**Kick-off: quadcopter research drone**

Our field robotics group needs an electric quadcopter that carries its own sensors and computers, plus a payload that changes with each experiment. We build and repair the drones ourselves, twenty a year.

**Flight**
- Payload: 3 kg.
- Hover without payload: 0.7 h on no more than 800 W. Supply is 44.4 V nominal, to suit our chargers.
- Full thrust: at least twice the weight with payload, for gusts.
- Take-off mass with payload: 15 kg at most.

**Fit**
- It travels assembled, propellers on, on a trailer bed of 1.85 x 1.85 m.
- Payloads have four M4 screws on a 100 mm square (VESA 100), are up to 40 mm high and hang under the middle. They must clear level ground.
- It carries our standard kit: a computer 101.6 mm square, a logger board of 85 x 56 mm, a five-port Ethernet switch, two radars of 60 x 80 x 22 mm looking down and outward, a laser rangefinder looking down, and a satellite receiver with a compass.

**Use**
- Dry weather, from grass and gravel, in air up to 35 °C. Air round the electronics must stay below 60 °C.
- Landings at 3 g with full payload, without damage.
- Batteries changed in the field in three minutes, without tools.
- Electronics reached without tools, under a cover that stays open by itself.
- For ground work, a switch on the body that takes the supply from the motors and leaves the computers running.

**Cost**
- €6,000 a drone for parts and shop work, batteries included and our instruments excluded. Any tooling must be paid back within one year's twenty.

Please come back with a layout, a mass estimate and a list of what has to be tested.

---

**Propellers against the trailer**

Endurance and the trailer pull against each other, so I start there. I estimate 9.7 kg without payload, and allow half a kilo for growth. Four rotors then carry 24 to 25 N each when empty, and up to 32 N with payload.

A 32 inch propeller sweeps 0.519 m². Ideal hover power is T^1.5/√(2ρA) = 103 W a rotor, or 412 W in all. With 55% of the input reaching the air, and 50 W for electronics, that makes 800 W. Two six-cell packs of 16 Ah in series hold 710 Wh. Using 80% of that gives 0.71 h.

A 28 inch propeller needs about 900 W and lasts 0.63 h. At 36 inches, two discs with 25 mm between them span 1,854 mm, which is over the trailer's limit. I take 32 inches, with the motors at 842 by 856 mm.

Full thrust is 70 N a rotor. That takes 519 W ideally, and the motor gives 2.6 N m at 2,800 rpm, or 762 W at the shaft. The propeller must therefore reach 68% efficiency, which a thrust stand has to confirm. Hover with payload needs 32/70 x 2.6 = 1.2 N m, against 1.5 N m rated. An 80 rpm/V outrunner drives the propeller directly. Motors and propellers are bought complete.

Large, slow propellers turn a drone weakly about the vertical. I cant each rotor by 3° about its arm, in the sense of its own reaction torque. At 25 N this adds 25 x sin 3° x 0.59 m = 0.77 N m to the 0.93 N m already there. It also brings neighbouring discs closer, from 29 to 25 mm at the narrowest place.

**Arms that don't fold**

Folding arms would pack smaller, but the trailer takes the drone whole, and a hinge adds play beside a 25 mm disc gap. I use fixed carbon tubes, 25 mm outside with a 2 mm wall. Each has 448 mm free between its clamp and the motor.

Stiffness decides the wall. 3EI/L³ is 39 N/mm, and with 0.5 kg at the tip that swings at 44 Hz. The give of the clamps and the mass of the brace will lower it, and I expect 38 Hz. Hovering turns the propellers 28 to 32 times a second. A 1 mm wall starts at 33 Hz before any such loss, so it would shake. Even with 2 mm, a hard climb takes the propellers through 38 turns a second, and the shaking there has to be tested. If it is too strong, the arms need a larger, stiffer tube.

A 20 mm tube ties the two arms on each side of the body, across the narrower disc gap. It stops those arms from swinging toward each other.

Each arm is held by two split clamps 37 mm apart. Full thrust loads the outer one with 70 x 491/37 = 930 N and the inner one with 860 N. Printed nylon would creep under that, so these are milled from 6061. A dowel in the inner clamp stops and clocks the tube, and another in the motor mount sets the cant. Arms therefore come in two hands.

**Two plates and a cage**

The body is two 2 mm plates, 40 mm apart on sixteen spacers. The arm clamps fill the same height and join both plates. Carbon sheet would save up to 0.3 kg on the pair, about two minutes of hover. The price aim settles it for now: laser-cut 6061-T6, with the long edges chamfered and then anodised. The small trays, which carry little, are routed from phenolic laminate, which also insulates the boards.

Batteries on the deck would share the cover with the computers, so every change would open the electronics to dust. I hang them below, in a case on three 6 mm aluminium rods between two plate hangers. Packs slide out to one side behind a door with two captive thumb screws. The payload screws into four inserts under the case, 48.5 mm above the ground.

In a 3 g landing, packs, payload and case load the rods with up to 210 N. That is 35 N at each rod end, 30 mm from the hanger, which gives 1.05 N m and 50 MPa. The legs are 16 mm carbon tubes leaning out by 28°. If only two touch first, each takes 187 N, and 14 N m at its socket makes 62 MPa. I expect about 115 MPa in the plates, under half their yield, still to be tested.

**Plastic at twenty a year**

There are 21 printed shapes. Moulds at even €3,000 each would add €3,150 to every drone, over half its price. So the shapes are printed. The two straight side walls are PETG filament. The rest is sintered PA12, because hollow sleeves and closed bays would trap supports. The canopy is made in three sections, bonded at ribs, to suit a small powder bed.

**Cover, air and wiring**

Magnets would hold the cover shut simply, but the compass sits in it. Two ball studs snap into rubber grommets instead. Two friction hinges give 1.6 N m together, and the cover, at an estimated 0.4 kg, needs about 0.4 N m.

About 41 W is released under the cover. A 50 mm fan draws air in under the rim and drives it out through the belly. At half its free flow of 18 m³/h the air carries off 3 W per kelvin, so it warms by 14 K.

The computer stands on one half of the deck, and the switch on a tray above the logger on the other. The radars hang on brackets under the body's ends, and the rangefinder under one arm. The flight controller sits on four silicone balls that swing at 17 Hz, below the rotors.

The packs feed one power board. It has a fuse for each speed controller and a separate 4 A fuse for the payload. A latching button drives the transistors in the motor supply only. The flight controller can hold them off too, by one more core in its lead to the board. Three phase leads run inside each arm, with slack, so that the motor's plug can be drawn out at the tip.

**Building it**

Lower clamp halves, spacers, boards, legs and radars go on the bottom plate first. The shell drops over the spacers, the arms slide in, and their caps are screwed down. The deck is fitted out on the bench and lowered on. Motors, braces, battery case and cover follow, and the propellers come last, after the directions of rotation are checked. For repair, an arm comes free once its motor, its brace clamp, the cover, the deck and its two clamp caps are off.

**Check**

- Payload, 3 kg on VESA 100, 40 mm high: met at rest, with 8.5 mm to level ground. How much of that a hard landing takes up has to be tested. Through open inserts a long screw could reach a battery, as only 1.5 mm of nylon closes each hole. The payload's inserts are therefore closed at the top, above 8 mm of thread, so that such a screw stops in metal. They sit in pads 6.5 mm high under the case; with pads of 3.5 mm, their holes would come out 1.5 mm inside the battery bays.
- Hover of 0.7 h at 800 W: narrowly missed at 35 °C by calculation, and to be tested. I calculate 0.71 h, and half a kilo of growth would miss both figures. That is for air at 15 °C. At 35 °C the thinner air takes about 825 W and leaves 0.69 h, which misses both narrowly even without growth. The mass without payload must therefore come down to 9.4 kg, growth included, which takes about 790 W in that heat. Carbon plates could save up to 0.3 kg; any growth has to be saved elsewhere.
- Supply of 44.4 V: met, with twelve cells.
- Thrust: 280 N against 125 to 130 N of weight, about 2.2 times; to be tested.
- Take-off mass: 12.7 kg by estimate, 13.2 kg with growth, against 15; to be weighed.
- Trailer: met, at 1,650 by 1,672 mm over the discs.
- Standard kit: met, every unit has its seat.
- Air round the electronics: 49 °C calculated under the cover at 35 °C outside, without sun. Between the plates the speed controllers warm it further; to be tested. Their heat and the sun's must first be added to the sum, and the fan enlarged if that passes 60 °C.
- Landing at 3 g: rods and legs are well inside their strength, with 50 MPa against a yield of about 240 MPa in the rods, and 62 MPa against several hundred in the carbon legs. Sockets, rails and plates need a drop test.
- Battery change in three minutes: no tools needed; to be timed.
- Electronics without tools: missed in part. The cover opens by hand and its hinges hold it, but the flight controller, power board and speed controllers lie under the deck, which is screwed down. Raising them would take a larger cover, whose layout and weight have still to be worked out: does the group need these without tools too?
- Motor switch: met for ground work. A hand reaching for it passes under the discs, so turning rotors must be stopped by radio. Stopped rotors could still start above that hand, so the pilot first cuts the motor supply by radio as well. The flight controller changes that output only when the command arrives, and the receiver is set to send nothing without a signal. A lost signal can therefore neither give the command nor take it back, which has to be tested with the propellers off. A loose core would leave the supply on unnoticed. After each cut, with everyone still clear, the pilot therefore tries to start the motors at idle, sees that the rotors stay still and takes the start command back before a hand goes in.
- €6,000: not costed, so not shown. Parts, batteries and shop work have to be priced before release. Tooling: met, as there are no moulds to pay back.

Two weaknesses come with the layout. A quadcopter can't stay up on three rotors. The flight controller is therefore set to fence it in over ground kept clear of people. The cover has no gasket and the fan no filter, so rain grounds the drone and dust has to be cleaned out.

The model that follows has neither the larger cover nor the lower mass, and it can't be released without the group's answer on access.

design.py (build123d, millimetres) builds the pieces and their assembly, and ends with product, the parts list, where each made piece names the folder of its shop programs. Its other words: bodies: what moves as one, the first standing still; joins: how the copies of a body hold; joints: a tree, each at 0 in the pose drawn; holds_by: the pair that keeps a setting, or hand, or load; stops: copies that meet at the end of a range; cables: drawn only; order: each copy with the way it comes from, and how far; show: about six seconds of the product at work; bends: pressed aside as the other moves; carries: the load of its use; yearly: how many are made in a year; spec: the ratings, loads, sizes and flows of such a product; drives: what moves each axis; tools: tool points with their payload; balances: it walks, flies, swims or balances. Part 1 of 4:

FILE: design.py
"""Braced research quadcopter with 32 inch propellers. x runs toward the nose, z up from the floor."""
import math
from functools import cache

from build123d import *


UP = (Align.CENTER, Align.CENTER, Align.MIN)
DOWN = (Align.CENTER, Align.CENTER, Align.MAX)
SIDES = (-1, 1)
QUADRANTS = [(-1, -1), (1, -1), (1, 1), (-1, 1)]  # near left, near right, far right, far left

# Fastenings; every screw that runs in a metal thread without a lock nut or a nylon patch gets medium thread lock
M25_CLEAR, M3_CLEAR, M4_CLEAR = 2.9, 3.4, 4.5
WASHER_D, WASHER_T = 7, 0.5  # ISO 7089 M3
CLINCH_HOLE = 4.2  # self-clinching nut M3
PILOT_HOLE = 2.4  # for a thread-forming screw of 2.9
INSERT_D, INSERT_L, INSERT_HOLE_L = 4, 4, 5.5  # brass heat-set insert M3
BIG_INSERT_D, BIG_INSERT_L, BIG_INSERT_HOLE_L = 5, 8, 9.5  # and M4
CASE_INSERT_L = 6  # short M4
PAYLOAD_INSERT_D, PAYLOAD_INSERT_L, PAYLOAD_THREAD_L = 6, 10.5, 8  # closed M4
WAVE_D, WAVE_T = 9, 0.5  # DIN 137 M4, pressed flat
PIN_D, PIN_SEAT, PIN_HOLE = 4, 3.98, 4.1  # ISO 2338 dowel: the reamed hole that grips it, and the hole that it finds
LEAD_IN = 0.5
SPLIT = 1  # gap that the screws of a split clamp draw on
GAP = 0.3  # play of printed pieces
TAPE = 0.1  # adhesive film

# Body
SHEET = 2
EDGE_BREAK = 0.3  # chamfer on both faces of the deck and the bottom plate
BODY_GAP = 40  # between the plates
ARM_Z = 213
FLOOR_Z, CEILING_Z = ARM_Z - BODY_GAP / 2, ARM_Z + BODY_GAP / 2
BELLY_Z, DECK_Z = FLOOR_Z - SHEET, CEILING_Z + SHEET
WAIST_X, WAIST_Y = 98, 89
SHOULDER_X, SHOULDER_Y = 115, 98
END_X, END_Y = 190, 55
SEAM_X = 94
WALL, WALL_H = 2, BODY_GAP - GAP
SPACER_D, EYE_BORE, EYE_D = 6, 6.6, 9.8
WALL_SCREW_Y, WALL_SPACER_X, WALL_BOSS_X, BOSS_D, BOSS_H = 82, 24, 72, 8, 6.5
CORNER_SPACERS = [(106, 85), (128, 82)]
CAP_SPACER = (181, 16)
CAP_ROWS = [(END_X + GAP, END_Y, -22, 22), (200, 45, -17, 21), (212, 30, -5, 17), (222, 17, 6, 12)]  # x, half width, bottom, top
SLEEVE_ROWS = [(-1, -54, 16.4, 19.6, 5), (3, -38, 16.2, 18.6, 3.4), (9, -25, 16, 17.2, 2.6), (18, -16.6, 16.2, 15.6, 2.1), (29, -12.6, 16.8, 14.8, 2)]  # out, left, right, half height, fullness
VENT_X, VENT_L, VENT_W, VENT_YS = 62, 34, 6, (-27, 0, 27)
DECK_PORT, DECK_PORT_D = (0, 30), 30
BELLY_X, BELLY_Y, BELLY_PORT_D, BELLY_BORE = 72, 48, 25, 19  # an RJ45 or XT60 plug passes the grommet
BUTTON_X, BUTTON_Z, BUTTON_D, BUTTON_SINK, BUTTON_CUP = 77, 2, 16, 6, (26, 20)
PANEL_W, PANEL_H, PANEL_SLANT, PANEL_SINK = 130, 19, 45, 0.5  # sunk panel of the near wall, behind the rail
XT90_X, XT90_W, XT90_H, XT90_L = 81, 11, 22, 16

# Arms, in a frame on the arm's axis under the motor, x outward
MOTOR_X, MOTOR_Y, ARM_ANGLE, CANT = 421, 428, 56, 3
ARM_D, ARM_L, ARM_TIP = 25, 510, 10
ARM_WALL = 2  # at 120 GPa the arm swings at about 38 Hz, above the 28 to 32 turns a second of hovering
ARM_ROOT = -440  # where the arm meets the body's side
CLAMP_XS = (-454, -491)
CLAMP_L, CLAMP_W, CLAMP_PITCH, CLAMP_H = 12, 42, 34, (BODY_GAP - SPLIT) / 2
CLAMP_ARCH_W, CLAMP_ARCH_H, CAP_EAR, CAP_CROWN, CROWN_PITCH, CAP_R = 22, 3.5, 11, 10, 11, 3.5
ROOT_PIN_L, POD_PIN_L, POD_PIN_X = 10, 8, -22  # one dowel stops and clocks the arm, the other sets the cant of its pod
BRACE_D, BRACE_WALL, BRACE_L, BRACE_Y = 20, 1, 576, 271
BRACE_X = MOTOR_X - (MOTOR_Y - BRACE_Y) / math.tan(math.radians(ARM_ANGLE))
KNEE_H, KNEE_NECK, KNEE_NECK_W, KNEE_IN, KNEE_OUT, KNEE_W, KNEE_SEAT = 16, 63, 32, 20, 17, 37, 11
KNEE_ARM_SCREWS, KNEE_BRACE_SCREWS = [(11, 15.5), (11, -15.5), (-13, -15.5)], [(-48, 13), (-48, -13)]
POD_L, POD_W, POD_R, POD_TOP, POD_SEAT, POD_END = 58, 43, 10, 18, -8, 2.5
POD_ROWS = [(-SPLIT / 2, POD_L, POD_W, POD_R), (-10, 57, 39, 10), (-19, 52, 27, 9)]  # height, length, width, corner
POD_SCREWS, POD_TAP_L = [(x, s * 16) for x in (-20, 2) for s in SIDES], 10
MOUNT_BORE, MOUNT_FLOOR, MOUNT_CBORE, MOTOR_PCD = 16, 4, 8, 32
LEAD_SLOT_X, LEAD_SLOT_L, LEAD_SLOT_W, LEAD_WAY, BUSH_L = 21, 16, 7, 4, 8
COLLAR_X, COLLAR_L, COLLAR_D, COLLAR_W, COLLAR_DROP, COLLAR_SCREW_Y, COLLAR_EAR, COLLAR_SLIT = -330, 28, 30, 24, 20, 17.5, 5, 1.2
RANGER_PITCH, RANGER_SIZE = 20, (13, 20, 8)
MOTOR_PLUG_D, MOTOR_PLUG_L, MOTOR_PLUG_PINS = 15, 14, [(-3.5, -2), (0, 4), (3.5, -2)]  # MT60, flush in the arm's tip
PLUG_SLEEVE_D = 22.5  # foam round the motor's half, which wedges it there
SLACK_X, SLACK_R, SLACK_PITCH, SLACK_TURNS = -400, 8.5, 70, 5  # the phases wind along the bore, so that the socket draws out by 50
TIES, RANGER_LEAD_D = [(-401, 0), (-394, 0), (-353, 55)], 3  # x, and how far round from the arm's underside the lead lies

# Motor of the 8108 class, from its mounting face
BELL_D, BELL_FOOT, BELL_TOP, HUB_TOP, HUB_D, SPOKES = 87, 8, 22, 28, 28, 8
STATOR_D, STATOR_BORE, STATOR_Z, STATOR_L, SLOTS, POLES, AIR_GAP = 81, 56, 10, 8, 36, 42, 0.3
SHAFT_D, BEARING_D, BEARING_W, BEARING_ZS, RACE_D = 12, 21, 5, (1.5, 15), 16.5  # bearings 6801
PROP_R, PROP_PITCH, PROP_HUB_T, PROP_PCD, PROP_BORE = 406.4, 243.8, 10, 20, 6
BLADE_ROOT, BLADE_TIP_R = 32, 14
BLADE_ROWS = [(-17.5, 17.5, 11.4), (-16.5, 16.5, 9.2), (-20, 25, 7.6), (-23, 38, 6.6), (-25, 45.5, 6), (-26, 47, 5.6), (-26, 44.5, 5.2), (-26, 41, 4.8),
              (-25.5, 36.5, 4.4), (-25, 31.5, 4), (-24, 27, 3.5), (-22.5, 22, 3), (-20, 17, 2.5), (-16, 12, 1.8)]  # at even steps from the axis: leading edge, trailing edge, thickness
PROP_PLATE_D, PROP_PLATE_T = 31, 3
PROP_ANGLES = (122, 118, 39.5, 121.5)
HANDS = (-1, 1, -1, 1)  # 1 turns anticlockwise from above

# Legs
LEG_X, LEG_Y, LEG_HEADING, LEG_LEAN = 142, 50, 66, 28
LEG_D, LEG_WALL, LEG_L, LEG_START = 16, 1.5, 194, 12
SOCKET_L, SOCKET_DS, SOCKET_FLANGE, SOCKET_FLANGE_T = 52, (27, 23), (28, 44), 7
LEG_SCREWS = [(x, s * 17.5) for x in (1, -12) for s in SIDES]
FOOT_L, FOOT_DS, FOOT_BORE, FOOT_SOLE, FOOT_R = 36, (24, 21), 15.5, 6, 5

# Canopy, from the middle of its rim when shut
RIM_Z, CANOPY_WALL, CANOPY_OPEN, CANOPY_MOST = DECK_Z + 0.5, 1.8, 56, 70
CANOPY_ROWS = [(66, WAIST_Y, 74, 62, 52, 76), (WAIST_X, WAIST_Y, 73, 60, 52, 73.5), (SHOULDER_X, 96, 72, 59, 50, 71),
               (125, 91, 69, 58, 48, 69), (END_X, END_Y, 43, 27, 28, 35)]  # x, rim, shoulder and its height, roof and its height
CANOPY_RIB_X, CANOPY_RIB_H = 27, 7.5  # the three sections are bonded at the ribs, which are their flanges; the powder bed is too small for one
GUSSET = [(76, 3), (63, 22), (58, 48), (46, 60), (-10, 68)]  # inner edge of the ribs where they carry the stop's load: y, z
HINGE_BAY = (150, 75, 24)  # the middle section takes both hinges: length, from y, up to z
GRIP_ROWS = [(6, 24, 88), (35, 9.5, 70)]  # finger recess: height, half width, floor
GRIP_FRAME = [(-0.5, 38, 0.5, 13.5, 41), (2, 28.5, 2.5, 11, 37)]  # bevelled frame round it: out of the wall, half width and height at its foot and at its head
STRINGER_L, STRINGER_Z, STRINGER = 290, 37, 2.5  # rib along the inside of the far wall
CLIP_XS, CLIP_Y, CLIP_Z, CLIP_BORE = (-100, -60), 33, 67, 1.8  # they hold the pilot receiver's lead to the roof, over the switch
CATCH_X, CATCH_W, CATCH_D, CATCH_H, CATCH_Y, CATCH_SCREW_Z, CATCH_SEAT_Y = 46, 16, 13, 14, 83.5, 9, 86
STUD_Y, STUD_FOOT, STUD_NECK, STUD_BALL, STUD_DROP = 78, 1.4, 7.4, 8.6, 5  # a ball stud under each catch snaps through a grommet in the deck
STUD_HOLE, STUD_BORE = 12, 8  # that grommet
HINGE_X, HINGE_L, HINGE_T, HINGE_K, HINGE_PIN, HINGE_ACROSS, HINGE_ALONG, HINGE_SPLIT = 52, 40, 5, 11, 5, 25, 25, 24.8  # torque hinge 40 x 40
HINGE_Y, HINGE_Z = WAIST_Y + HINGE_K / 2, DECK_Z + 3
HEEL_W, HEEL_L, HINGE_BEAM = 62, 20, 12.5
GNSS_AT, GNSS_SIZE, GNSS_PITCH = (0, 48, 62), (44, 38, 8), 36
TRUNK_PLUG_AT, TRUNK_PLUG_WAY, TRUNK_PLUG_D, TRUNK_PLUG_L = (0, 71, 267), (-8, -3, -7), 7, 26  # in the lead to the canopy, close to the hinges' axis
TRUNK_EXIT = (-12, 33)  # where that lead leaves the receiver's underside
RADIOS = {"Telemetry radio": ((110, 46, 56), (44, 26, 9)), "Pilot receiver": ((-146, 33, 43), (24, 32, 8)), "Beacon": ((151, 42, 42), (12, 22, 6))}  # seat, size

# Packs and their cage
ROD_XS, ROD_Z, ROD_D, ROD_TAP_L, ROD_CHAMFER = (-63, 0, 63), 141, 6, 10, 0.3
HANGER_Y, HANGER_TOP_Z, HANGER_BAR = 114, 209, 13
RAIL_L, RAIL_W, RAIL_H, RAIL_BOLT, RAIL_SPOT = 140, 14, 20, 9.5, 2
RAIL_CORNER = 5  # leaves a finger of 17 its straight way to the button
CASE_W, CASE_L, CASE_Z, CASE_H, CASE_WALL, CASE_WEB = 160, 168, 55, 106, 3, 8
WINDOW_X, WINDOW_Z, WINDOW_W, WINDOW_H = 35.5, 35.5, 59, 40
SLIT_COUNT, SLIT_PITCH, SLIT_Z = 7, 21.5, 7  # under the windows
PACK_W, PACK_L, PACK_H, PACK_LEAD_X, PACK_LEAD_Z = 70, 162, 70, 44, 66.5
SWELL, LINER_SIZE = 4, (100, 12, 6)  # room beside and over a pack, and the foam strips that take it up
BAY_W, BAY_H, BAY_FLOOR, BAY_LEAD_IN = PACK_W + SWELL, PACK_H + SWELL, 6.5, 1
BAY_X, PACK_X = (CASE_WEB + BAY_W) / 2, (CASE_WEB + PACK_W) / 2
PAYLOAD_PITCH, PAYLOAD_PAD_D, PAYLOAD_PAD_H, PAYLOAD_HOLE_L = 100, 12, 6.5, 11.5  # four M4 x 10 as VESA 100, for a payload up to 40 high
RUNNERS, GUTTER_X = [(14, 4), (PAYLOAD_PITCH / 2, 11), (68, 4)], 30  # a pack lies on these, over air: x, width
LOOP_Y, LOOP_PITCH, FUSE_Z, FUSE_SIZE = 138, 12, 142, (14, 10, 48)  # the packs' leads rise behind the far hanger
DOOR_T, DOOR_H, DOOR_RIM, DOOR_RIB_ZS, DOOR_RIB_H, DOOR_LUG = 3, 79, 4.5, (3, 36, 43), 9, (26, 6)
DOOR_SCREW_ZS, DOOR_SCREW_L, DOOR_BOSS_D, DOOR_SEAT, KEEPER_D, KEEPER_ROOM = (19, 60), 16, 12, 9.5, 7, 7  # captive thumb screws
PAD_SIZE = (60, 40, 10)  # squeezed by a quarter
SLEEVE_D, SLEEVE_L = 12, HANGER_Y - CASE_L / 2
AERIAL_D, AERIAL_L, AERIAL_OFFSET, AERIAL_LEAN, AERIAL_Y = 6, 98, 11.5, 30, 11
PEG_D, PEG_X = 4, -9.5  # keeps the aerial's holder from turning

# Radars, looking down and outward
RADAR_X, RADAR_Y, RADAR_Z, RADAR_TILT, RADAR_SIZE, RADAR_PITCH = 114, 30, 78, 31, (60, 80, 22), (36, 56)
BRACKET_X, BRACKET_W, BRACKET_T, BRACKET_HEAD, BRACKET_PITCH = 102, 25, 3, 7, 60

# Between the plates
BOARD_AT, BOARD_SIZE, BOARD_CORNER, BOARD_PITCH, BOARD_T, BOARD_LIFT = (0, 20), (84, 104), 3, (74, 94), 1.6, 5
XT30_AT, XT30_SIZE, XT30_PITCH, XT30_HOLE = (33, 15), (5.2, 10.2, 16), 5, 1.8  # an outlet for each speed controller, mated
TERMINAL_AT, TERMINAL_SIZE, TERMINAL_PINS, TERMINAL_HOLE = (19, 63), (10, 10, 6), 4.435, 1.85  # M4 power terminals for the packs
LUG_T, LUG_L, LUG_D, LUG_SPLAY = 1.5, 21, 6.5, 20
BOARD_PLUGS = {"12V": (-20.5, -26), "payload": (-9, -26), "controller": (5, -26), "5V": (19, -26), "servo": (27.5, -26), "button": (35, 26), "module": (-34, 32)}
ESC_X, ESC_Y, ESC_SIZE, ESC_PITCH = 74, 13, (52, 13, 28), 20
PILOT_Y, PILOT_SIZE, PILOT_TRAY = -54.5, (54, 39, 17), (76, 40)
DAMPER_PITCH, DAMPER_D, DAMPER_H, DAMPER_NECK = (65, 28), 11, 8, 5  # under 50 g they swing at 17 Hz, below the rotors' 28
MODULE_AT, MODULE_SIZE = (-58, -74), (32, 18, 8)

# On the deck
POST_L = 15
STACK_AT, STACK_PITCH, STACK_TRAY = (-91, 6), (48, 112), (60, 122)
SWITCH_AT, SWITCH_SIZE, SWITCH_HOLES = (-88, 9), (62, 93), [(x, s * 41) for x in (-26, 6) for s in SIDES]
JACK_PITCH, JACK_L, JACK_H, JACK_DEPTH, PLUG_SIZE, BOOT_L = 16, 18, 13.5, 14, (22, 11.7, 8), 18  # RJ45
PORT_PITCH, PORT_H = 17, 7
USB_TONGUE, USB_GRIP, USB_Y = (12, 12, 4.5), (24, 15, 8), 12  # USB-A
LOGGER_AT, LOGGER_SIZE, LOGGER_PITCH, LOGGER_OFFSET, LOGGER_HOLE = (-70, -16), (85, 56), (58, 49), -10, 2.7  # Raspberry Pi format, for M2.5
COMPUTER_AT, COMPUTER_SIZE, COMPUTER_PITCH, COVER_LIFT = (70, 0), 101.6, (90.4, 95), 25  # UCFF board
BLOWER_AT, BLOWER_D = (-4, 5), 32
FAN_AT, FAN_SIDE, FAN_T, FAN_PITCH, FAN_BORE, FAN_HUB, FAN_STRUT = (-80, 33), 50, 10, 40, 47.2, 25, 2  # under the switch tray
ADAPTER_AT, ADAPTER_SIZE = (-19, -60.5), (66, 18, 16)
SMA_X, SMA_W, SMA_H, SMA_FOOT, SMA_T, SMA_CORNER = 137, 44, 36, 15, 1.5, 3
SMA_PITCH, SMA_Z, SMA_HOLE, SMA_SCREWS = 13, 28, 6.5, [(9.5, -6.5), (9.5, 6.5)]


# ---------------------------------------------------------------- places

def turned(angle):
    return Rot(0, 0, angle)


FLIP = Rot(180, 0, 0)
TO_NEAR, TO_FAR = Rot(90, 0, 0), Rot(-90, 0, 0)  # local z toward -y, toward +y


def heading(angle, sx, sy):
    return math.degrees(math.atan2(sy * math.sin(math.radians(angle)), sx * math.cos(math.radians(angle))))


def grid(pitch, centre=(0, 0)):
    return [(centre[0] + sx * pitch[0] / 2, centre[1] + sy * pitch[1] / 2) for sx, sy in QUADRANTS]


def circle_of_four(pcd):
    return grid((pcd / math.sqrt(2),) * 2)


def point(place, *local):
    return tuple((place * Pos(*local)).position)


def direction(place, *local):
    return list(Vector(point(place, *local)) - place.position)


def plan(places):
    return [tuple(p.position)[:2] for p in places]


ARMS = [Pos(sx * MOTOR_X, sy * MOTOR_Y, ARM_Z) * turned(heading(ARM_ANGLE, sx, sy)) for sx, sy in QUADRANTS]
PODS = [arm * Rot(hand * CANT, 0, 0) for arm, hand in zip(ARMS, HANDS)]  # each rotor is canted to help in yaw
MOTORS = [pod * Pos(0, 0, POD_TOP) for pod in PODS]
ROTORS = [motor * turned(angle - heading(ARM_ANGLE, *q)) for motor, angle, q in zip(MOTORS, PROP_ANGLES, QUADRANTS)]
CLAMPS = [arm * Pos(x, 0, 0) for arm in ARMS for x in CLAMP_XS]
CLAMP_HOLES = plan(clamp * Pos(0, s * CLAMP_PITCH / 2, 0) for clamp in CLAMPS for s in SIDES)
CROWN_HOLES = plan(clamp * Pos(0, s * CROWN_PITCH / 2, 0) for clamp in CLAMPS for s in SIDES)
BELLY_PORTS = grid((2 * BELLY_X, 2 * BELLY_Y))[:3]
STUD_HOLES, FAN_HOLES = [(s * CATCH_X, -STUD_Y) for s in SIDES], grid((FAN_PITCH,) * 2, FAN_AT)
SOCKETS = [Pos(sx * LEG_X, sy * LEG_Y, BELLY_Z) * turned(heading(LEG_HEADING, sx, sy)) for sx, sy in QUADRANTS]
LEGS = [socket * Rot(0, -LEG_LEAN, 0) for socket in SOCKETS]
LEG_HOLES = plan(socket * Pos(*p) for socket in SOCKETS for p in LEG_SCREWS)
SPACERS = [(sx * x, sy * y) for x, y in [(WALL_SPACER_X, WALL_SCREW_Y), *CORNER_SPACERS, CAP_SPACER] for sx, sy in QUADRANTS]
BOSS_HOLES = grid((2 * WALL_BOSS_X, 2 * WALL_SCREW_Y))
RAIL_HOLES = [(x, s * (HANGER_Y - RAIL_BOLT)) for s in SIDES for x in ROD_XS]
HOLDER = Pos(ROD_XS[0], -CASE_L / 2, ROD_Z) * TO_NEAR * turned(-AERIAL_LEAN)
BRACKETS = [turned(a) * Pos(0, RADAR_Y, BELLY_Z) for a in (180, 0)]
RADAR_SEAT = Pos(RADAR_X, 0, RADAR_Z - BELLY_Z) * Rot(0, -RADAR_TILT, 0)
BRACKET_HOLES = plan(bracket * Pos(BRACKET_X, s * BRACKET_PITCH / 2) for bracket in BRACKETS for s in SIDES)
ESCS = [Pos(sx * ESC_X, sy * ESC_Y, FLOOR_Z) * turned(90 - 90 * sx) for sx, sy in QUADRANTS]
ESC_HOLES = plan(esc * Pos(s * ESC_PITCH / 2, 0) for esc in ESCS for s in SIDES)
BOARD_HOLES, DAMPERS = grid(BOARD_PITCH, BOARD_AT), grid(DAMPER_PITCH, (0, PILOT_Y))
OUTLETS, TERMINALS = [(sx * XT30_AT[0], sy * XT30_AT[1]) for sx, sy in QUADRANTS], [(s * TERMINAL_AT[0], TERMINAL_AT[1]) for s in SIDES]
TERMINAL_RING = [(u * TERMINAL_PINS, v * TERMINAL_PINS) for u in (-1, 0, 1) for v in (-1, 0, 1) if u or v]
PAYLOAD_HOLES = grid((PAYLOAD_PITCH,) * 2)
STACK_POSTS, COMPUTER_POSTS = grid(STACK_PITCH, STACK_AT), grid(COMPUTER_PITCH, COMPUTER_AT)
LOGGER_POSTS = grid(LOGGER_PITCH, (LOGGER_AT[0] + LOGGER_OFFSET, LOGGER_AT[1]))
SWITCH_POSTS = [(SWITCH_AT[0] + x, SWITCH_AT[1] + y) for x, y in SWITCH_HOLES]
SMA_HOLES = [(SMA_X - x, y) for x, y in SMA_SCREWS]
TRAY_Z = DECK_Z + BODY_GAP
SWITCH_Z = TRAY_Z + SHEET + BOARD_LIFT
COVER_Z = DECK_Z + POST_L + BOARD_T + COVER_LIFT
SWUNG = Pos(0, HINGE_Y, HINGE_Z) * Rot(-CANOPY_OPEN, 0, 0) * Pos(0, -HINGE_Y, -HINGE_Z)
LID = SWUNG * Pos(0, 0, RIM_Z)
HINGE_SCREW_XS = [s * HINGE_X + t * HINGE_ALONG / 2 for s in SIDES for t in SIDES]
KNEE_SCREWS = [point(turned(ARM_ANGLE), *p)[:2] for p in KNEE_ARM_SCREWS] + KNEE_BRACE_SCREWS


# ---------------------------------------------------------------- plates

def body_outline():
    quarter = [(END_X, END_Y), (SHOULDER_X, SHOULDER_Y), (WAIST_X, WAIST_Y)]
    half = quarter + [(-x, y) for x, y in reversed(quarter)]
    return half + [(-x, -y) for x, y in half]


def open_edges(plate):
    """On both faces, the outline and every opening larger than a washer: what a hand, a lead or a grommet meets."""
    wires = [wire for face in plate.faces().filter_by(Plane.XY) for wire in face.wires()]
    return [edge for wire in wires if wire.length > math.pi * WASHER_D for edge in wire.edges()]


def make_deck():
    with BuildPart() as deck:
        with BuildSketch() as outline:
            Polygon(*body_outline(), align=None)
            fillet([v for v in outline.vertices() if abs(v.X) < END_X], 4)
            with Locations(*SPACERS, *BOSS_HOLES, *STACK_POSTS, *COMPUTER_POSTS, *SMA_HOLES):
                Circle(M3_CLEAR / 2, mode=Mode.SUBTRACT)
            with Locations(*LOGGER_POSTS):
                Circle(M25_CLEAR / 2, mode=Mode.SUBTRACT)
            with Locations(*CROWN_HOLES, *FAN_HOLES):
                Circle(M4_CLEAR / 2, mode=Mode.SUBTRACT)
            with Locations(*STUD_HOLES):
                Circle(STUD_HOLE / 2, mode=Mode.SUBTRACT)
            with Locations(FAN_AT):  # the fan draws air in under the canopy's rim and drives it out through the belly
                Circle(FAN_BORE / 2, mode=Mode.SUBTRACT)
            with Locations(DECK_PORT):
                Circle(DECK_PORT_D / 2, mode=Mode.SUBTRACT)
        extrude(amount=SHEET)
        chamfer(open_edges(deck), EDGE_BREAK)
    return deck.part


def make_bottom_plate():
    with BuildPart() as plate:
        with BuildSketch() as outline:
            Polygon(*body_outline(), align=None)
            Rectangle(RAIL_L, 2 * HANGER_Y - 2 * GAP)  # tabs that carry the pack rails
            fillet([v for v in outline.vertices() if abs(v.X) < END_X], 4)
            with Locations(*SPACERS, *RAIL_HOLES, *BRACKET_HOLES, *ESC_HOLES, *BOARD_HOLES):
                Circle(M3_CLEAR / 2, mode=Mode.SUBTRACT)
            with Locations(*DAMPERS):
                Circle(DAMPER_NECK / 2, mode=Mode.SUBTRACT)
            with Locations(*LEG_HOLES):
                Circle(CLINCH_HOLE / 2, mode=Mode.SUBTRACT)
            with Locations(*CLAMP_HOLES):
                Circle(M4_CLEAR / 2, mode=Mode.SUBTRACT)
            with Locations(*BELLY_PORTS):
                Circle(BELLY_PORT_D / 2, mode=Mode.SUBTRACT)
            with Locations(*[(s * VENT_X, y) for s in SIDES for y in VENT_YS]):  # air for the speed controllers
                SlotOverall(VENT_L, VENT_W, mode=Mode.SUBTRACT)
        extrude(amount=SHEET)
        chamfer(open_edges(plate), EDGE_BREAK)
    return plate.part


def make_pack_hanger():
    """Two crosses between two uprights; the origin is the middle tie rod."""
    rise, pitch = HANGER_TOP_Z - ROD_Z, ROD_XS[-1]
    with BuildPart() as hanger:
        with BuildSketch() as truss:
            for way in SIDES:
                with Locations(*[(s * pitch / 2, rise / 2) for s in SIDES]):
                    SlotCenterToCenter(math.hypot(pitch, rise), HANGER_BAR, rotation=math.degrees(math.atan2(rise, way * pitch)))
            with Locations(*[(s * pitch, rise / 2) for s in SIDES]):
                SlotCenterToCenter(rise, HANGER_BAR, rotation=90)
            fillet([v for v in truss.vertices() if 3 < v.Y < rise - 3], 2.5)
            with Locations(*[(x, y) for x in ROD_XS for y in (0, rise)]):
                Circle(M3_CLEAR / 2, mode=Mode.SUBTRACT)
        extrude(amount=SHEET)
    return hanger.part


def make_switch_tray():
    with BuildPart() as tray:
        with BuildSketch():
            RectangleRounded(*STACK_TRAY, 5)
            with Locations(*grid(STACK_PITCH), *[(x - STACK_AT[0], y - STACK_AT[1]) for x, y in SWITCH_POSTS]):
                Circle(M3_CLEAR / 2, mode=Mode.SUBTRACT)
            RectangleRounded(STACK_TRAY[0] - 24, 50, 6, mode=Mode.SUBTRACT)
        extrude(amount=SHEET)
    return tray.part


def make_computer_cover():
    length, width = (p + 11 for p in COMPUTER_PITCH)
    with BuildPart() as cover:
        with BuildSketch() as outline:
            RectangleRounded(length, width, 5.5)
            with Locations(*[(0, s * width / 2) for s in SIDES]):  # waisted between the posts
                Rectangle(length - 36, 12, mode=Mode.SUBTRACT)
            fillet([v for v in outline.vertices() if abs(v.X) < length / 2 - 12], 2.5)
            with Locations(BLOWER_AT):  # scalloped air inlet
                Circle(BLOWER_D / 2 - 2, mode=Mode.SUBTRACT)
                with PolarLocations(BLOWER_D / 2 - 3, 6):
                    Circle(4, mode=Mode.SUBTRACT)
            fillet([v for v in outline.vertices() if math.dist((v.X, v.Y), BLOWER_AT) < BLOWER_D / 2 - 1], 1.5)
            with Locations(*grid(COMPUTER_PITCH)):
                Circle(M3_CLEAR / 2, mode=Mode.SUBTRACT)
        extrude(amount=SHEET)
    return cover.part


def make_controller_tray():
    with BuildPart() as tray:
        with BuildSketch():
            RectangleRounded(*PILOT_TRAY, 5)
            with Locations(*grid(DAMPER_PITCH)):
                Circle(DAMPER_NECK / 2, mode=Mode.SUBTRACT)
        extrude(amount=SHEET)
    return tray.part


# ---------------------------------------------------------------- metal pieces

def make_arm_saddle():
    """Lower half of a tube clamp; the tube runs along z through the origin, and the plate lies at -y."""
    with BuildPart() as saddle:
        with BuildSketch() as profile:
            with Locations((0, -BODY_GAP / 2)):
                Rectangle(CLAMP_W, CLAMP_H, align=(Align.CENTER, Align.MIN))
                SlotOverall(CLAMP_ARCH_W, 2 * CLAMP_ARCH_H, mode=Mode.SUBTRACT)
            Circle(ARM_D / 2, mode=Mode.SUBTRACT)
            fillet(profile.vertices(), LEAD_IN)
        extrude(amount=CLAMP_L / 2, both=True)
        with Locations(*[Pos(s * CLAMP_PITCH / 2, -SPLIT / 2, 0) * TO_FAR for s in SIDES]):
            Hole(4 / 2)  # tapped M4
        with Locations(TO_FAR):
            Hole(PIN_SEAT / 2)  # the inner saddle takes the root pin
    return saddle.part


def make_arm_cap():
    """Upper half: its ears take the clamp screws, and the deck is screwed to its crown at +y."""
    half = [(CLAMP_W / 2, SPLIT / 2), (CLAMP_W / 2, CAP_EAR), (CAP_CROWN, CAP_EAR), (CAP_CROWN, BODY_GAP / 2)]
    with BuildPart() as cap:
        with BuildSketch() as profile:
            Polygon(*half, *[(-x, y) for x, y in reversed(half)], align=None)
            Circle(ARM_D / 2, mode=Mode.SUBTRACT)
            is_shoulder = lambda v: math.dist((abs(v.X), v.Y), (CAP_CROWN, CAP_EAR)) < 0.01
            fillet([v for v in profile.vertices() if not is_shoulder(v)], LEAD_IN)
            fillet([v for v in profile.vertices() if is_shoulder(v)], CAP_R)
        extrude(amount=CLAMP_L / 2, both=True)
        with Locations(*[Pos(s * CLAMP_PITCH / 2, CAP_EAR, 0) * TO_FAR for s in SIDES]):
            Hole(M4_CLEAR / 2, CAP_EAR)
        with Locations(*[Pos(s * CROWN_PITCH / 2, BODY_GAP / 2, 0) * TO_FAR for s in SIDES]):
            Hole(4 / 2, CAP_EAR)  # tapped M4
    return cap.part


def make_motor_mount():
    """Upper half of a pod: it lies on the tube, which runs along x, and carries the motor.

    The motor's plug drops through the middle bore, and its leads slide along the way into their slot."""
    with BuildPart() as mount:
        with BuildSketch(Plane.XY.offset(POD_TOP)):
            RectangleRounded(POD_L, POD_W, POD_R)
            Circle(MOUNT_BORE / 2, mode=Mode.SUBTRACT)
            with Locations((LEAD_SLOT_X, 0)):
                SlotOverall(LEAD_SLOT_L, LEAD_SLOT_W, rotation=90, mode=Mode.SUBTRACT)
            Rectangle(LEAD_SLOT_X, LEAD_WAY, align=(Align.MIN, Align.CENTER), mode=Mode.SUBTRACT)
            with Locations((POD_PIN_X, 0)):
                Circle(PIN_SEAT / 2, mode=Mode.SUBTRACT)
        extrude(amount=SPLIT / 2 - POD_TOP)
        Cylinder(ARM_D / 2, 2 * POD_L, rotation=(0, 90, 0), mode=Mode.SUBTRACT)
        with Locations(*[Pos(*p) * FLIP for p in circle_of_four(MOTOR_PCD)]):
            CounterBoreHole(M4_CLEAR / 2, MOUNT_CBORE / 2, POD_TOP - MOUNT_FLOOR)
        with Locations(*[(x, y, SPLIT / 2) for x, y in POD_SCREWS]):
            Cylinder(3 / 2, POD_TAP_L, align=UP, mode=Mode.SUBTRACT)  # tapped M3
            Cylinder(2.5 / 2, POD_TAP_L + 2, align=UP, mode=Mode.SUBTRACT)
    return mount.part


def make_propeller_plate():
    with BuildPart() as plate:
        Cylinder(PROP_PLATE_D / 2, PROP_PLATE_T, align=UP)
        chamfer(plate.edges().filter_by(GeomType.CIRCLE), LEAD_IN)
        with Locations((0, 0, PROP_PLATE_T)):
            Hole(PROP_BORE / 2)
            with Locations(*circle_of_four(PROP_PCD)):
                Hole(M3_CLEAR / 2)
    return plate.part


def make_tie_rod():
    with BuildPart() as rod:
        Cylinder(ROD_D / 2, 2 * HANGER_Y)
        chamfer(rod.edges().filter_by(GeomType.CIRCLE), ROD_CHAMFER)
        with Locations(Pos(0, 0, HANGER_Y), FLIP * Pos(0, 0, HANGER_Y)):
            Cylinder(3 / 2, ROD_TAP_L, align=DOWN, mode=Mode.SUBTRACT)  # tapped M3
            Cylinder(2.5 / 2, ROD_TAP_L + 2, align=DOWN, mode=Mode.SUBTRACT)
    return rod.part


def make_aerial_bracket():
    """An angle of sheet; the upright's outer face lies at x = 0, and the foot points to +x."""
    with BuildPart() as bracket:
        with BuildSketch(Plane.XZ) as section:
            Polygon((0, 0), (SMA_FOOT, 0), (SMA_FOOT, SMA_T), (SMA_T, SMA_T), (SMA_T, SMA_H), (0, SMA_H), align=None)
            fillet(section.vertices().sort_by_distance((SMA_T, SMA_T, 0))[0], SMA_T)
            fillet(section.vertices().sort_by_distance((0, 0, 0))[0], 2 * SMA_T)
        extrude(amount=SMA_W / 2, both=True)
        fillet(bracket.edges().filter_by(Axis.X).group_by(Axis.Z)[-1] + bracket.edges().filter_by(Axis.Z).group_by(Axis.X)[-1], SMA_CORNER)
        with Locations(*SMA_SCREWS):
            Cylinder(M3_CLEAR / 2, 4 * SMA_T, mode=Mode.SUBTRACT)
        with Locations(*[(0, k * SMA_PITCH, SMA_Z) for k in (-1, 0, 1)]):
            Cylinder(SMA_HOLE / 2, 4 * SMA_T, rotation=(0, 90, 0), mode=Mode.SUBTRACT)  # SMA bulkhead
    return bracket.part


# ---------------------------------------------------------------- shell, from the middle of the body

def oval(plane, left, right, high, fullness):
    """A closed curve between an ellipse (fullness 2) and a rectangle."""
    power = lambda v: math.copysign(abs(v) ** (2 / fullness), v)
    turns = [2 * math.pi * (k + 0.5) / 24 for k in range(24)]
    points = [plane.from_local_coords(((left + right) / 2 + (right - left) / 2 * power(math.cos(t)), high * power(math.sin(t)))) for t in turns]
    return Face(Wire([Edge.make_spline(points, periodic=True, parameters=list(range(25)))]))


def make_corner_shell_a():
    """The far right corner: a wall that flares into a sleeve round the arm."""
    root, along = Vector(point(ARMS[2], ARM_ROOT, 0, -ARM_Z)), Vector(point(turned(ARM_ANGLE), 1, 0, 0))
    edge = Vector(END_X - SHOULDER_X, END_Y - SHOULDER_Y).normalized()
    normal = Vector(-edge.Y, edge.X)
    planes = [Plane(root + normal * row[0], x_dir=edge, z_dir=-normal) for row in SLEEVE_ROWS]
    with BuildPart() as shell:
        with BuildSketch():
            with BuildSketch(mode=Mode.PRIVATE) as outline:
                Polygon(*body_outline(), align=None)
                fillet([v for v in outline.vertices() if abs(v.X) < END_X], 4)
            add(outline.sketch)
            add(offset(outline.sketch, -WALL, kind=Kind.INTERSECTION, mode=Mode.PRIVATE), mode=Mode.SUBTRACT)
            for x, y in CORNER_SPACERS:
                with Locations((x, y)):
                    Circle(EYE_D / 2)
                    Rectangle(3, 7, align=(Align.CENTER, Align.MIN))
            with Locations((SEAM_X + GAP / 2, END_Y - 4)):
                Rectangle(END_X - SEAM_X - GAP, END_Y, align=Align.MIN, mode=Mode.INTERSECT)
            with Locations(*CORNER_SPACERS):
                Circle(EYE_BORE / 2, mode=Mode.SUBTRACT)
        extrude(amount=WALL_H / 2, both=True)
        loft([oval(plane, *row[1:]) for plane, row in zip(planes, SLEEVE_ROWS)])
        loft([oval(plane, row[1] + inset, 0, row[3] - 5, 2.4) for plane, row, inset in zip((planes[0].offset(2), *planes[1:3]), SLEEVE_ROWS, (18, 10, 6))], mode=Mode.SUBTRACT)
        with Locations(Plane(root, z_dir=along).location):
            Cylinder(ARM_D / 2 + GAP, 80, mode=Mode.SUBTRACT)
    return shell.part


def make_corner_shell_b():
    return mirrored(make_corner_shell_a())


def side_wall():
    """The straight wall on the near side, with its eyes and the bosses for the deck screws."""
    reach = WAIST_Y - WALL_SCREW_Y
    with BuildPart() as wall:
        with BuildSketch(Plane.XY.offset(BODY_GAP / 2)):
            with Locations((0, WALL / 2 - WAIST_Y)):
                Rectangle(2 * SEAM_X - GAP, WALL)
            with Locations(*[(s * WALL_SPACER_X, -WALL_SCREW_Y) for s in SIDES]):
                Circle(EYE_D / 2)
                Rectangle(5, reach - 1, align=(Align.CENTER, Align.MAX))
                Circle(EYE_BORE / 2, mode=Mode.SUBTRACT)
        extrude(amount=-WALL_H)
        with BuildSketch(Plane.XY.offset(BODY_GAP / 2)):
            with Locations(*[(s * WALL_BOSS_X, -WALL_SCREW_Y) for s in SIDES]):
                Circle(BOSS_D / 2)
                Rectangle(BOSS_D, reach - 1, align=(Align.CENTER, Align.MAX))
        extrude(amount=-BOSS_H)
    return wall.part


def make_near_wall():
    mouth, floor = BUTTON_CUP
    with BuildPart() as wall:
        add(side_wall())
        with Locations(Pos(BUTTON_X, -WAIST_Y, BUTTON_Z) * TO_FAR):  # cup that guards the button
            Cone(mouth / 2 + WALL, floor / 2 + 1.5, BUTTON_SINK + WALL, align=UP)
            Cone(mouth / 2, floor / 2, BUTTON_SINK, align=UP, mode=Mode.SUBTRACT)
            Cylinder(BUTTON_D / 2 + GAP, BUTTON_SINK + WALL, align=UP, mode=Mode.SUBTRACT)
        with BuildSketch(Plane.XZ.offset(WAIST_Y)) as panel:
            with Locations((0, -BODY_GAP / 2)):
                Trapezoid(PANEL_W, PANEL_H, PANEL_SLANT, align=(Align.CENTER, Align.MIN))
            fillet(panel.vertices().group_by(Axis.Y)[-1], 12)
        extrude(amount=-PANEL_SINK, mode=Mode.SUBTRACT)
        with Locations(*[(s * WALL_BOSS_X, -WALL_SCREW_Y, BODY_GAP / 2) for s in SIDES]):
            Hole(INSERT_D / 2, INSERT_HOLE_L)
    return wall.part


def make_far_wall():  # built on the near side and turned half round
    hinge_z = HINGE_Z - HINGE_ACROSS / 2 - ARM_Z
    with BuildPart() as wall:
        add(side_wall())
        with Locations((0, 1 - WAIST_Y, BODY_GAP / 2)):  # a beam behind the hinges, and the pad that the canopy's heel stops on
            Box(2 * XT90_X - XT90_W, HINGE_BEAM - 1, WALL_H, align=(Align.CENTER, Align.MIN, Align.MAX))
            Box(HEEL_W, HINGE_K / 2 + 1, HEEL_L - 3, align=(Align.CENTER, Align.MAX, Align.MAX))
        with Locations(*[(s * WALL_SPACER_X, -WALL_SCREW_Y) for s in SIDES]):
            Cylinder(EYE_BORE / 2, BODY_GAP, mode=Mode.SUBTRACT)
        with Locations(*[Pos(s * XT90_X, -WAIST_Y, -1) * TO_FAR for s in SIDES]):  # pockets for the XT90 sockets
            Box(XT90_W + 2 * WALL, XT90_H + 2 * WALL, XT90_L + WALL, align=UP)
            Box(XT90_W + GAP, XT90_H + GAP, XT90_L, align=UP, mode=Mode.SUBTRACT)
            Box(XT90_W - 3, XT90_H - 3, XT90_L + WALL, align=UP, mode=Mode.SUBTRACT)
        with Locations(*[Pos(x, -WAIST_Y, hinge_z) * TO_NEAR for x in HINGE_SCREW_XS]):
            Hole(BIG_INSERT_D / 2, BIG_INSERT_HOLE_L)
        with Locations(*[(s * WALL_BOSS_X, -WALL_SCREW_Y, BODY_GAP / 2) for s in SIDES]):
            Hole(INSERT_D / 2, INSERT_HOLE_L)
    return wall.part


def cap_body(rows):
    with BuildPart() as body:
        for x, half, bottom, top in rows:
            with BuildSketch(Plane.YZ.offset(x)), Locations((0, (top + bottom) / 2)):
                RectangleRounded(2 * half, top - bottom, 1.5)
        loft(ruled=True)
    return body.part


def make_end_cap():
    room = [(END_X - 1, END_Y - 2, -20, 20), (200, 42, -14, 19), (211, 28, -3, 15), (218, 19, 5, 11.5)]
    with BuildPart() as cap:
        add(cap_body(CAP_ROWS))
        add(cap_body(room), mode=Mode.SUBTRACT)
        with BuildPart(mode=Mode.PRIVATE) as webs:
            with Locations(*[(END_X, s * CAP_SPACER[1] * 0.9, 0) for s in SIDES]):
                Box(40, WALL, 2 * BODY_GAP, align=(Align.MIN, Align.CENTER, Align.CENTER))
            add(cap_body([(x, half - 1, bottom + 1, top - 1) for x, half, bottom, top in CAP_ROWS]), mode=Mode.INTERSECT)
        add(webs.part)
        with BuildSketch():
            with Locations(*[(CAP_SPACER[0], s * CAP_SPACER[1]) for s in SIDES]):
                Circle(EYE_D / 2)
                Rectangle(END_X - CAP_SPACER[0] + 2, 3 * WALL, align=(Align.MIN, Align.CENTER))
                Circle(EYE_BORE / 2, mode=Mode.SUBTRACT)
        extrude(amount=WALL_H / 2, both=True)
    return cap.part


def canopy_body(inset=0):
    """The canopy as a solid; with an inset, the room inside it, which runs out below the rim."""
    rows = [(min(r[0], END_X - inset), *r[1:]) for r in CANOPY_ROWS]
    with BuildPart() as body:
        for x, rim, shoulder, low, roof, high in [(-r[0], *r[1:]) for r in reversed(rows)] + rows:
            skin = inset * (1.12 if abs(x) > SHOULDER_X else 1)
            half = [(rim - 1.05 * skin + (rim - shoulder) / low * inset, -inset), (shoulder - 0.9 * skin, low - 0.6 * skin), (roof - 0.3 * skin, high - skin)]
            with BuildSketch(Plane.YZ.offset(x)) as section:
                Polygon(*half, *[(-y, z) for y, z in reversed(half)], align=None)
                fillet([v for v in section.vertices() if v.Y > 0], 12 - inset)
        loft(ruled=True)
    return body.part


def grip_body(grow=0):
    with BuildPart() as body:
        for way, (high, half, floor) in zip(SIDES, GRIP_ROWS):
            with BuildSketch(Plane.XY.offset(high + way * grow)), Locations((0, grow - floor)):
                RectangleRounded(2 * (half + 1.3 * grow), 30, 2 + grow, align=(Align.CENTER, Align.MAX))
        loft(ruled=True)
    return body.part


@cache
def whole_canopy():
    hinge_z, seat_top, axis = HINGE_Z + HINGE_ACROSS / 2 - RIM_Z, HINGE_Z + HINGE_L / 2 - RIM_Z, Vector(HINGE_Y, HINGE_Z - RIM_Z)
    heel = Vector(HEEL_L, 0).rotate(Axis.Z, CANOPY_MOST - 90)
    _, rim, shoulder, low, *_ = CANOPY_ROWS[0]
    near_wall = Plane((0, -rim, 0), x_dir=(1, 0, 0), z_dir=(0, -low, rim - shoulder))
    with BuildPart() as stringer:
        with Locations((0, 0, STRINGER_Z)):
            Box(STRINGER_L, 2 * WAIST_Y, STRINGER, align=(Align.CENTER, Align.MIN, Align.CENTER))
        add(canopy_body(CANOPY_WALL + STRINGER), mode=Mode.SUBTRACT)
    with BuildPart() as fittings:  # all that stands on the inside
        with Locations(*[(s * CANOPY_RIB_X, 0, 3) for s in SIDES]):  # ribs, which end above the deck screws
            Box(3 * CANOPY_WALL, 2 * WAIST_Y, 90, align=UP)
        add(canopy_body(CANOPY_WALL + CANOPY_RIB_H), mode=Mode.SUBTRACT)
        with BuildSketch(*[Plane.YZ.offset(s * CANOPY_RIB_X) for s in SIDES]):
            Polygon((WAIST_Y, GUSSET[0][1]), (WAIST_Y, 90), (GUSSET[-1][0], 90), *reversed(GUSSET), align=None)
        extrude(amount=1.5 * CANOPY_WALL, both=True)
        add(grip_body(CANOPY_WALL))
        add(stringer.part)
        with BuildSketch(*[Plane.YZ.offset(x) for x in CLIP_XS]), Locations((CLIP_Y, CLIP_Z)):
            with Locations((0, -2.5)):
                Rectangle(5, 15, align=(Align.CENTER, Align.MIN))
            Circle(CLIP_BORE / 2, mode=Mode.SUBTRACT)
            Rectangle(1, 3, align=(Align.CENTER, Align.MAX), mode=Mode.SUBTRACT)
        extrude(amount=2, both=True)
        with Locations(*[(s * CATCH_X, -CATCH_Y + 2, 2) for s in SIDES]):  # seats for the catches, which clear the grommets
            Box(CATCH_W + 4, 10, CATCH_H, align=(Align.CENTER, Align.MAX, Align.MIN))
        with Locations((0, WAIST_Y - HINGE_BEAM, 2)):  # a beam behind the hinges, which clears the deck screws
            Box(2 * HINGE_X + HINGE_L, HINGE_BEAM, seat_top - 2, align=(Align.CENTER, Align.MIN, Align.MIN))
        with Locations(*[(s * GNSS_PITCH / 2, *GNSS_AT[1:]) for s in SIDES]):
            Box(BOSS_D, GNSS_SIZE[1] - 8, 20, align=UP)
        for seat, size in RADIOS.values():
            with Locations(seat):
                Box(size[0] - 4, size[1] - 4, 30, align=UP)
        add(canopy_body(CANOPY_WALL / 2), mode=Mode.INTERSECT)
    with BuildPart() as canopy:
        add(canopy_body())
        add(canopy_body(CANOPY_WALL), mode=Mode.SUBTRACT)
        add(fittings.part)
        for out, foot, bottom, head, top in GRIP_FRAME:
            with BuildSketch(near_wall.offset(out)):
                Polygon((-foot, bottom), (foot, bottom), (head, top), (-head, top), align=None)
        loft(ruled=True)
        add(grip_body(), mode=Mode.SUBTRACT)
        with BuildSketch(Plane.XZ), Locations(*[(s * (SHOULDER_X + 4), -1) for s in SIDES]):  # the rim lifts over the deck's shoulders
            Trapezoid(48, 5, 20, align=(Align.CENTER, Align.MIN))
        extrude(amount=2 * WAIST_Y, both=True, mode=Mode.SUBTRACT)
        with Locations(*[(s * HINGE_X, WAIST_Y, 3) for s in SIDES]):  # flat seats for the hinges
            Box(HINGE_L - 1, HINGE_BEAM / 2, seat_top - 3.5, align=(Align.CENTER, Align.MAX, Align.MIN))
        with BuildSketch(Plane.YZ):  # heel that ends the swing
            Polygon(*[tuple(axis + v)[:2] for v in (Vector(-7, 0), Vector(0, 0), heel, heel + Vector(1.5, 4), Vector(-11, 18))], align=None)
        extrude(amount=HEEL_W / 2, both=True)
        with Locations(*[(s * CATCH_X, -CATCH_Y, -1) for s in SIDES]):
            Box(CATCH_W + GAP, 6, CATCH_H + 1 + GAP, align=(Align.CENTER, Align.MIN, Align.MIN), mode=Mode.SUBTRACT)
        with Locations(*[Pos(s * CATCH_X, -CATCH_SEAT_Y, CATCH_SCREW_Z) * TO_NEAR for s in SIDES]):
            Cylinder(3.3, 4, align=UP, mode=Mode.SUBTRACT)
            Hole(M3_CLEAR / 2, 5)
        with Locations(*[Pos(x, WAIST_Y, hinge_z) * TO_FAR for x in HINGE_SCREW_XS]):
            Cylinder(BIG_INSERT_D / 2, BIG_INSERT_HOLE_L, align=DOWN, mode=Mode.SUBTRACT)
        with Locations(*[Pos(s * GNSS_PITCH / 2, *GNSS_AT[1:]) * FLIP for s in SIDES]):
            Cylinder(INSERT_D / 2, INSERT_HOLE_L, align=DOWN, mode=Mode.SUBTRACT)
    return canopy.part


def canopy_middle_room():
    length, start, top = HINGE_BAY
    with BuildPart() as room:
        Box(2 * CANOPY_RIB_X, 3 * WAIST_Y, 3 * WAIST_Y)
        with Locations((0, start, top)):
            Box(length, WAIST_Y, WAIST_Y, align=(Align.CENTER, Align.MIN, Align.MAX))
    return room.part


def make_canopy_middle():
    with BuildPart() as middle:
        add(whole_canopy())
        add(canopy_middle_room(), mode=Mode.INTERSECT)
    return middle.part


def canopy_end(keep):
    with BuildPart() as end:
        add(whole_canopy())
        split(bisect_by=Plane.YZ, keep=keep)
        add(canopy_middle_room(), mode=Mode.SUBTRACT)
    return end.part


def make_canopy_nose():
    return canopy_end(Keep.TOP)


def make_canopy_tail():
    return canopy_end(Keep.BOTTOM)

def make_canopy_catch():
    """The origin is on the stud's axis, level with the canopy's rim. Each ball passes its grommet with about 20 N."""
    back = STUD_Y - CATCH_Y
    with BuildPart() as catch:
        with Locations((0, back, STUD_FOOT)):
            Box(CATCH_W, CATCH_D, CATCH_H - STUD_FOOT, align=(Align.CENTER, Align.MIN, Align.MIN))
        chamfer(catch.edges().filter_by(Axis.X).group_by(Axis.Y)[-1].sort_by(Axis.Z)[-1], 5)
        with Locations((0, 0, -STUD_DROP)):
            Cylinder(STUD_NECK / 2, STUD_DROP + STUD_FOOT, align=UP)
            Sphere(STUD_BALL / 2)
        with Locations(Pos(0, back, CATCH_SCREW_Z) * TO_NEAR):
            Hole(INSERT_D / 2, INSERT_HOLE_L + 1)
    return catch.part


# ---------------------------------------------------------------- printed fittings

def bore(diameter, start, end):
    """A tube's seat along x, with a lead-in at each end."""
    r = diameter / 2
    with BuildPart() as seat:
        with BuildSketch():
            Polygon((start, 0), (end, 0), (end, r + LEAD_IN), (end - LEAD_IN, r), (start + LEAD_IN, r), (start, r + LEAD_IN), align=None)
        revolve(axis=Axis.X)
    return seat.part


def brace_clamp_half(upper):
    """Half of the clamp at the far right arm, split face down; the origin is where the two tubes' axes cross."""
    corner = lambda u, v: point(turned(ARM_ANGLE), u, v * KNEE_W / 2, 0)[:2]
    neck = KNEE_NECK_W / 2
    with BuildPart() as half:
        with BuildSketch(Plane.XY.offset(SPLIT / 2)) as outline:
            Polygon((-KNEE_NECK, -neck), (-34, -neck), corner(-KNEE_IN, -1), corner(KNEE_OUT, -1), corner(KNEE_OUT, 1), (-24, neck), (-KNEE_NECK, neck), align=None)
            fillet([v for v in outline.vertices() if -40 < v.X < -20], 25)
            fillet([v for v in outline.vertices() if v.X > -10 or v.X < 1 - KNEE_NECK], 3)
        extrude(amount=KNEE_H - SPLIT / 2)
        fillet(half.edges().group_by(Axis.Z)[-1], 2.5)
        with Locations(turned(ARM_ANGLE)):
            add(bore(ARM_D, -3 * KNEE_IN, KNEE_OUT), mode=Mode.SUBTRACT)
        add(bore(BRACE_D, -KNEE_NECK, BRACE_L / 2 - BRACE_X + 1), mode=Mode.SUBTRACT)
        with Locations(*KNEE_SCREWS):
            Cylinder((M3_CLEAR if upper else PILOT_HOLE) / 2, KNEE_H, align=UP, mode=Mode.SUBTRACT)
        if upper:
            for (x, y), way in zip(KNEE_SCREWS, (ARM_ANGLE + 90, ARM_ANGLE - 90, ARM_ANGLE - 90, 90, -90)):  # seats for the heads, open to the side
                with BuildSketch(Plane.XY.offset(KNEE_SEAT)), Locations(Pos(x, y) * turned(way) * Pos(3, 0)):
                    SlotCenterToCenter(6, 6)
                extrude(amount=KNEE_H, mode=Mode.SUBTRACT)
    return half.part


def mirrored(part):
    with BuildPart() as other_hand:
        add(mirror(part, Plane.XZ, mode=Mode.PRIVATE))
    return other_hand.part


def make_brace_clamp_top_a():
    return brace_clamp_half(upper=True)


def make_brace_clamp_top_b():
    return mirrored(brace_clamp_half(upper=True))


def make_brace_clamp_bottom_a():
    return mirrored(brace_clamp_half(upper=False))


def make_brace_clamp_bottom_b():
    return brace_clamp_half(upper=False)


def make_pod_cap():
    """Lower half of a pod; its end wall rises into the mount's groove and shuts it."""
    with BuildPart() as cap:
        for z, length, width, corner in POD_ROWS:
            with BuildSketch(Plane.XY.offset(z)):
                RectangleRounded(length, width, corner)
        loft()
        with Locations(Pos(POD_L / 2 - LEAD_IN, 0, 0) * Rot(0, 90, 0)):
            Cylinder(ARM_D / 2 - GAP, POD_END, align=DOWN)
        add(bore(ARM_D, -POD_L / 2 - 1, ARM_TIP + LEAD_IN), mode=Mode.SUBTRACT)
        with Locations(Pos(ARM_TIP, 0, 0) * Rot(0, 90, 0)):  # chamber where the phase leads turn up
            Cylinder(ARM_D / 2 - ARM_WALL - 1, POD_L / 2 - ARM_TIP - POD_END - LEAD_IN, align=UP, mode=Mode.SUBTRACT)
        with Locations(*[(x, y, POD_SEAT) for x, y in POD_SCREWS]):
            Cylinder(M3_CLEAR / 2, POD_L, align=UP, mode=Mode.SUBTRACT)
        with BuildSketch(Plane.XY.offset(POD_SEAT)), Locations(*[(x, y + math.copysign(3, y)) for x, y in POD_SCREWS]):  # seats for the washers, open to the side
            SlotCenterToCenter(6, WASHER_D + 2 * GAP, rotation=90)
        extrude(amount=-POD_L, mode=Mode.SUBTRACT)
        with Locations((ARM_TIP + 8, 0, 0)):
            Cylinder(1.5, POD_L, align=DOWN, mode=Mode.SUBTRACT)  # drain
    return cap.part


def make_leg_socket():
    with BuildPart() as socket:
        with Locations(Rot(0, -LEG_LEAN, 0) * Pos(0, 0, 8)):
            Cone(SOCKET_DS[1] / 2, SOCKET_DS[0] / 2, SOCKET_L + 8, align=DOWN)
        fillet(socket.faces().sort_by(Axis.Z)[0].edges(), 1.5)
        split(bisect_by=Plane.XY, keep=Keep.BOTTOM)
        with BuildSketch(), Locations((-3, 0)):
            RectangleRounded(*SOCKET_FLANGE, 7)
        extrude(amount=-SOCKET_FLANGE_T)
        with Locations((10, 0, 0)):  # clears a saddle screw
            Box(16, 21, 3, align=(Align.MIN, Align.CENTER, Align.MAX), mode=Mode.SUBTRACT)
        with Locations(Rot(0, 90 - LEG_LEAN, 0)):
            add(bore(LEG_D + GAP, LEG_START, SOCKET_L), mode=Mode.SUBTRACT)
        with Locations(*LEG_SCREWS):
            Hole(M3_CLEAR / 2, SOCKET_FLANGE_T)
    return socket.part


def make_pack_rail():
    """The outer face lies at y = 0."""
    with BuildPart() as rail:
        Box(RAIL_L, RAIL_W, RAIL_H, align=(Align.CENTER, Align.MIN, Align.MIN))
        fillet(rail.edges().filter_by(Axis.Y).group_by(Axis.Z)[-1], RAIL_CORNER)
        fillet(rail.edges().filter_by(Axis.X).group_by(Axis.Z)[-1], LEAD_IN)
        with BuildSketch(Plane.XZ.offset(-RAIL_W)), Locations(*[(s * ROD_XS[-1] / 2, RAIL_H / 2) for s in SIDES]):
            RectangleRounded(ROD_XS[-1] - 14, RAIL_H - 6, 3)
        extrude(amount=RAIL_W - 3, mode=Mode.SUBTRACT)
        with Locations(*[(x, RAIL_BOLT, RAIL_H) for x in ROD_XS]):
            CounterBoreHole(M3_CLEAR / 2, 3.2, RAIL_SPOT)
        with Locations(*[Pos(x, 0, HANGER_TOP_Z - FLOOR_Z) * TO_NEAR for x in ROD_XS]):
            Hole(INSERT_D / 2, INSERT_HOLE_L + 1)
    return rail.part


def make_pack_case():
    """Two bays that open to the far side, under three tubes for the tie rods. A pack is pushed out through its window."""
    rod, roof, mouth = ROD_Z - CASE_Z, BAY_FLOOR + BAY_H + WALL, Plane.XZ.offset(-CASE_L / 2)
    with BuildPart() as case:
        with BuildSketch(Plane.XZ):
            RectangleRounded(CASE_W, CASE_H, 3, align=(Align.CENTER, Align.MIN))
        extrude(amount=CASE_L / 2, both=True)
        with BuildSketch(mouth):
            with Locations((0, roof)):
                Rectangle(CASE_W - 2 * WALL, CASE_H, align=(Align.CENTER, Align.MIN))
            with Locations(*[(x, rod) for x in ROD_XS]):
                Circle(SLEEVE_D / 2 - 0.5, mode=Mode.SUBTRACT)
            with Locations(*[(s * BAY_X, CASE_WALL) for s in SIDES]):
                Rectangle(BAY_W, BAY_FLOOR + BAY_H - CASE_WALL, align=(Align.CENTER, Align.MIN))
            for x, width in RUNNERS:
                with Locations(*[(s * x, BAY_FLOOR) for s in SIDES]):
                    Rectangle(width, BAY_FLOOR, align=(Align.CENTER, Align.MAX), mode=Mode.SUBTRACT)
        extrude(amount=CASE_L - CASE_WALL, mode=Mode.SUBTRACT)
        for s in SIDES:  # each mouth flares up, down and outward
            for depth, flare in ((0, BAY_LEAD_IN), (2 * BAY_LEAD_IN, 0)):
                with BuildSketch(mouth.offset(depth)), Locations((s * (BAY_X + flare / 2), BAY_FLOOR + BAY_H / 2)):
                    Rectangle(BAY_W + flare, BAY_H + 2 * flare)
            loft(ruled=True, mode=Mode.SUBTRACT)
        with BuildSketch(Plane.XZ.offset(CASE_L / 2)):
            with Locations(*[(s * WINDOW_X, WINDOW_Z) for s in SIDES]):
                RectangleRounded(WINDOW_W, WINDOW_H, 1.5)
            with Locations((0, SLIT_Z)), GridLocations(SLIT_PITCH, 0, SLIT_COUNT, 1):
                SlotOverall(6, 2)
        extrude(amount=-CASE_WALL, mode=Mode.SUBTRACT)
        with BuildSketch(), Locations(*[(s * GUTTER_X, 0) for s in SIDES]), GridLocations(0, 22, 1, 7):  # air slots too narrow for stones
            SlotOverall(24, 4)
        extrude(amount=CASE_WALL, mode=Mode.SUBTRACT)
        with BuildSketch(Plane.XY.offset(roof)), Locations(*grid((38, 78))):  # and openings in the roof
            RectangleRounded(22, 62, 8)
        extrude(amount=-WALL, mode=Mode.SUBTRACT)
        with BuildSketch(Plane.YZ), Locations(*[(y, BAY_FLOOR + PACK_H / 2) for y in (-42, 32)]):
            RegularPolygon(32, 6)
        extrude(amount=CASE_WEB, both=True, mode=Mode.SUBTRACT)
        with Locations(*[(x, y, -PAYLOAD_PAD_H) for x, y in PAYLOAD_HOLES]):
            Cylinder(PAYLOAD_PAD_D / 2, PAYLOAD_PAD_H, align=UP)
            Cylinder(PAYLOAD_INSERT_D / 2, PAYLOAD_HOLE_L, align=UP, mode=Mode.SUBTRACT)
        with Locations(*[Pos(x, 0, rod) * TO_FAR for x in ROD_XS]):
            Cylinder(ROD_D / 2 + GAP, CASE_L, mode=Mode.SUBTRACT)
        with Locations(*[Pos(0, CASE_L / 2, z) * TO_FAR for z in DOOR_SCREW_ZS]):
            Hole(BIG_INSERT_D / 2, CASE_INSERT_L + 1.5)
        with Locations(Pos(0, 0, -CASE_Z) * HOLDER * Pos(PEG_X, 0, 0)):
            Hole(PEG_D / 2 + GAP, CASE_WALL)
    return case.part
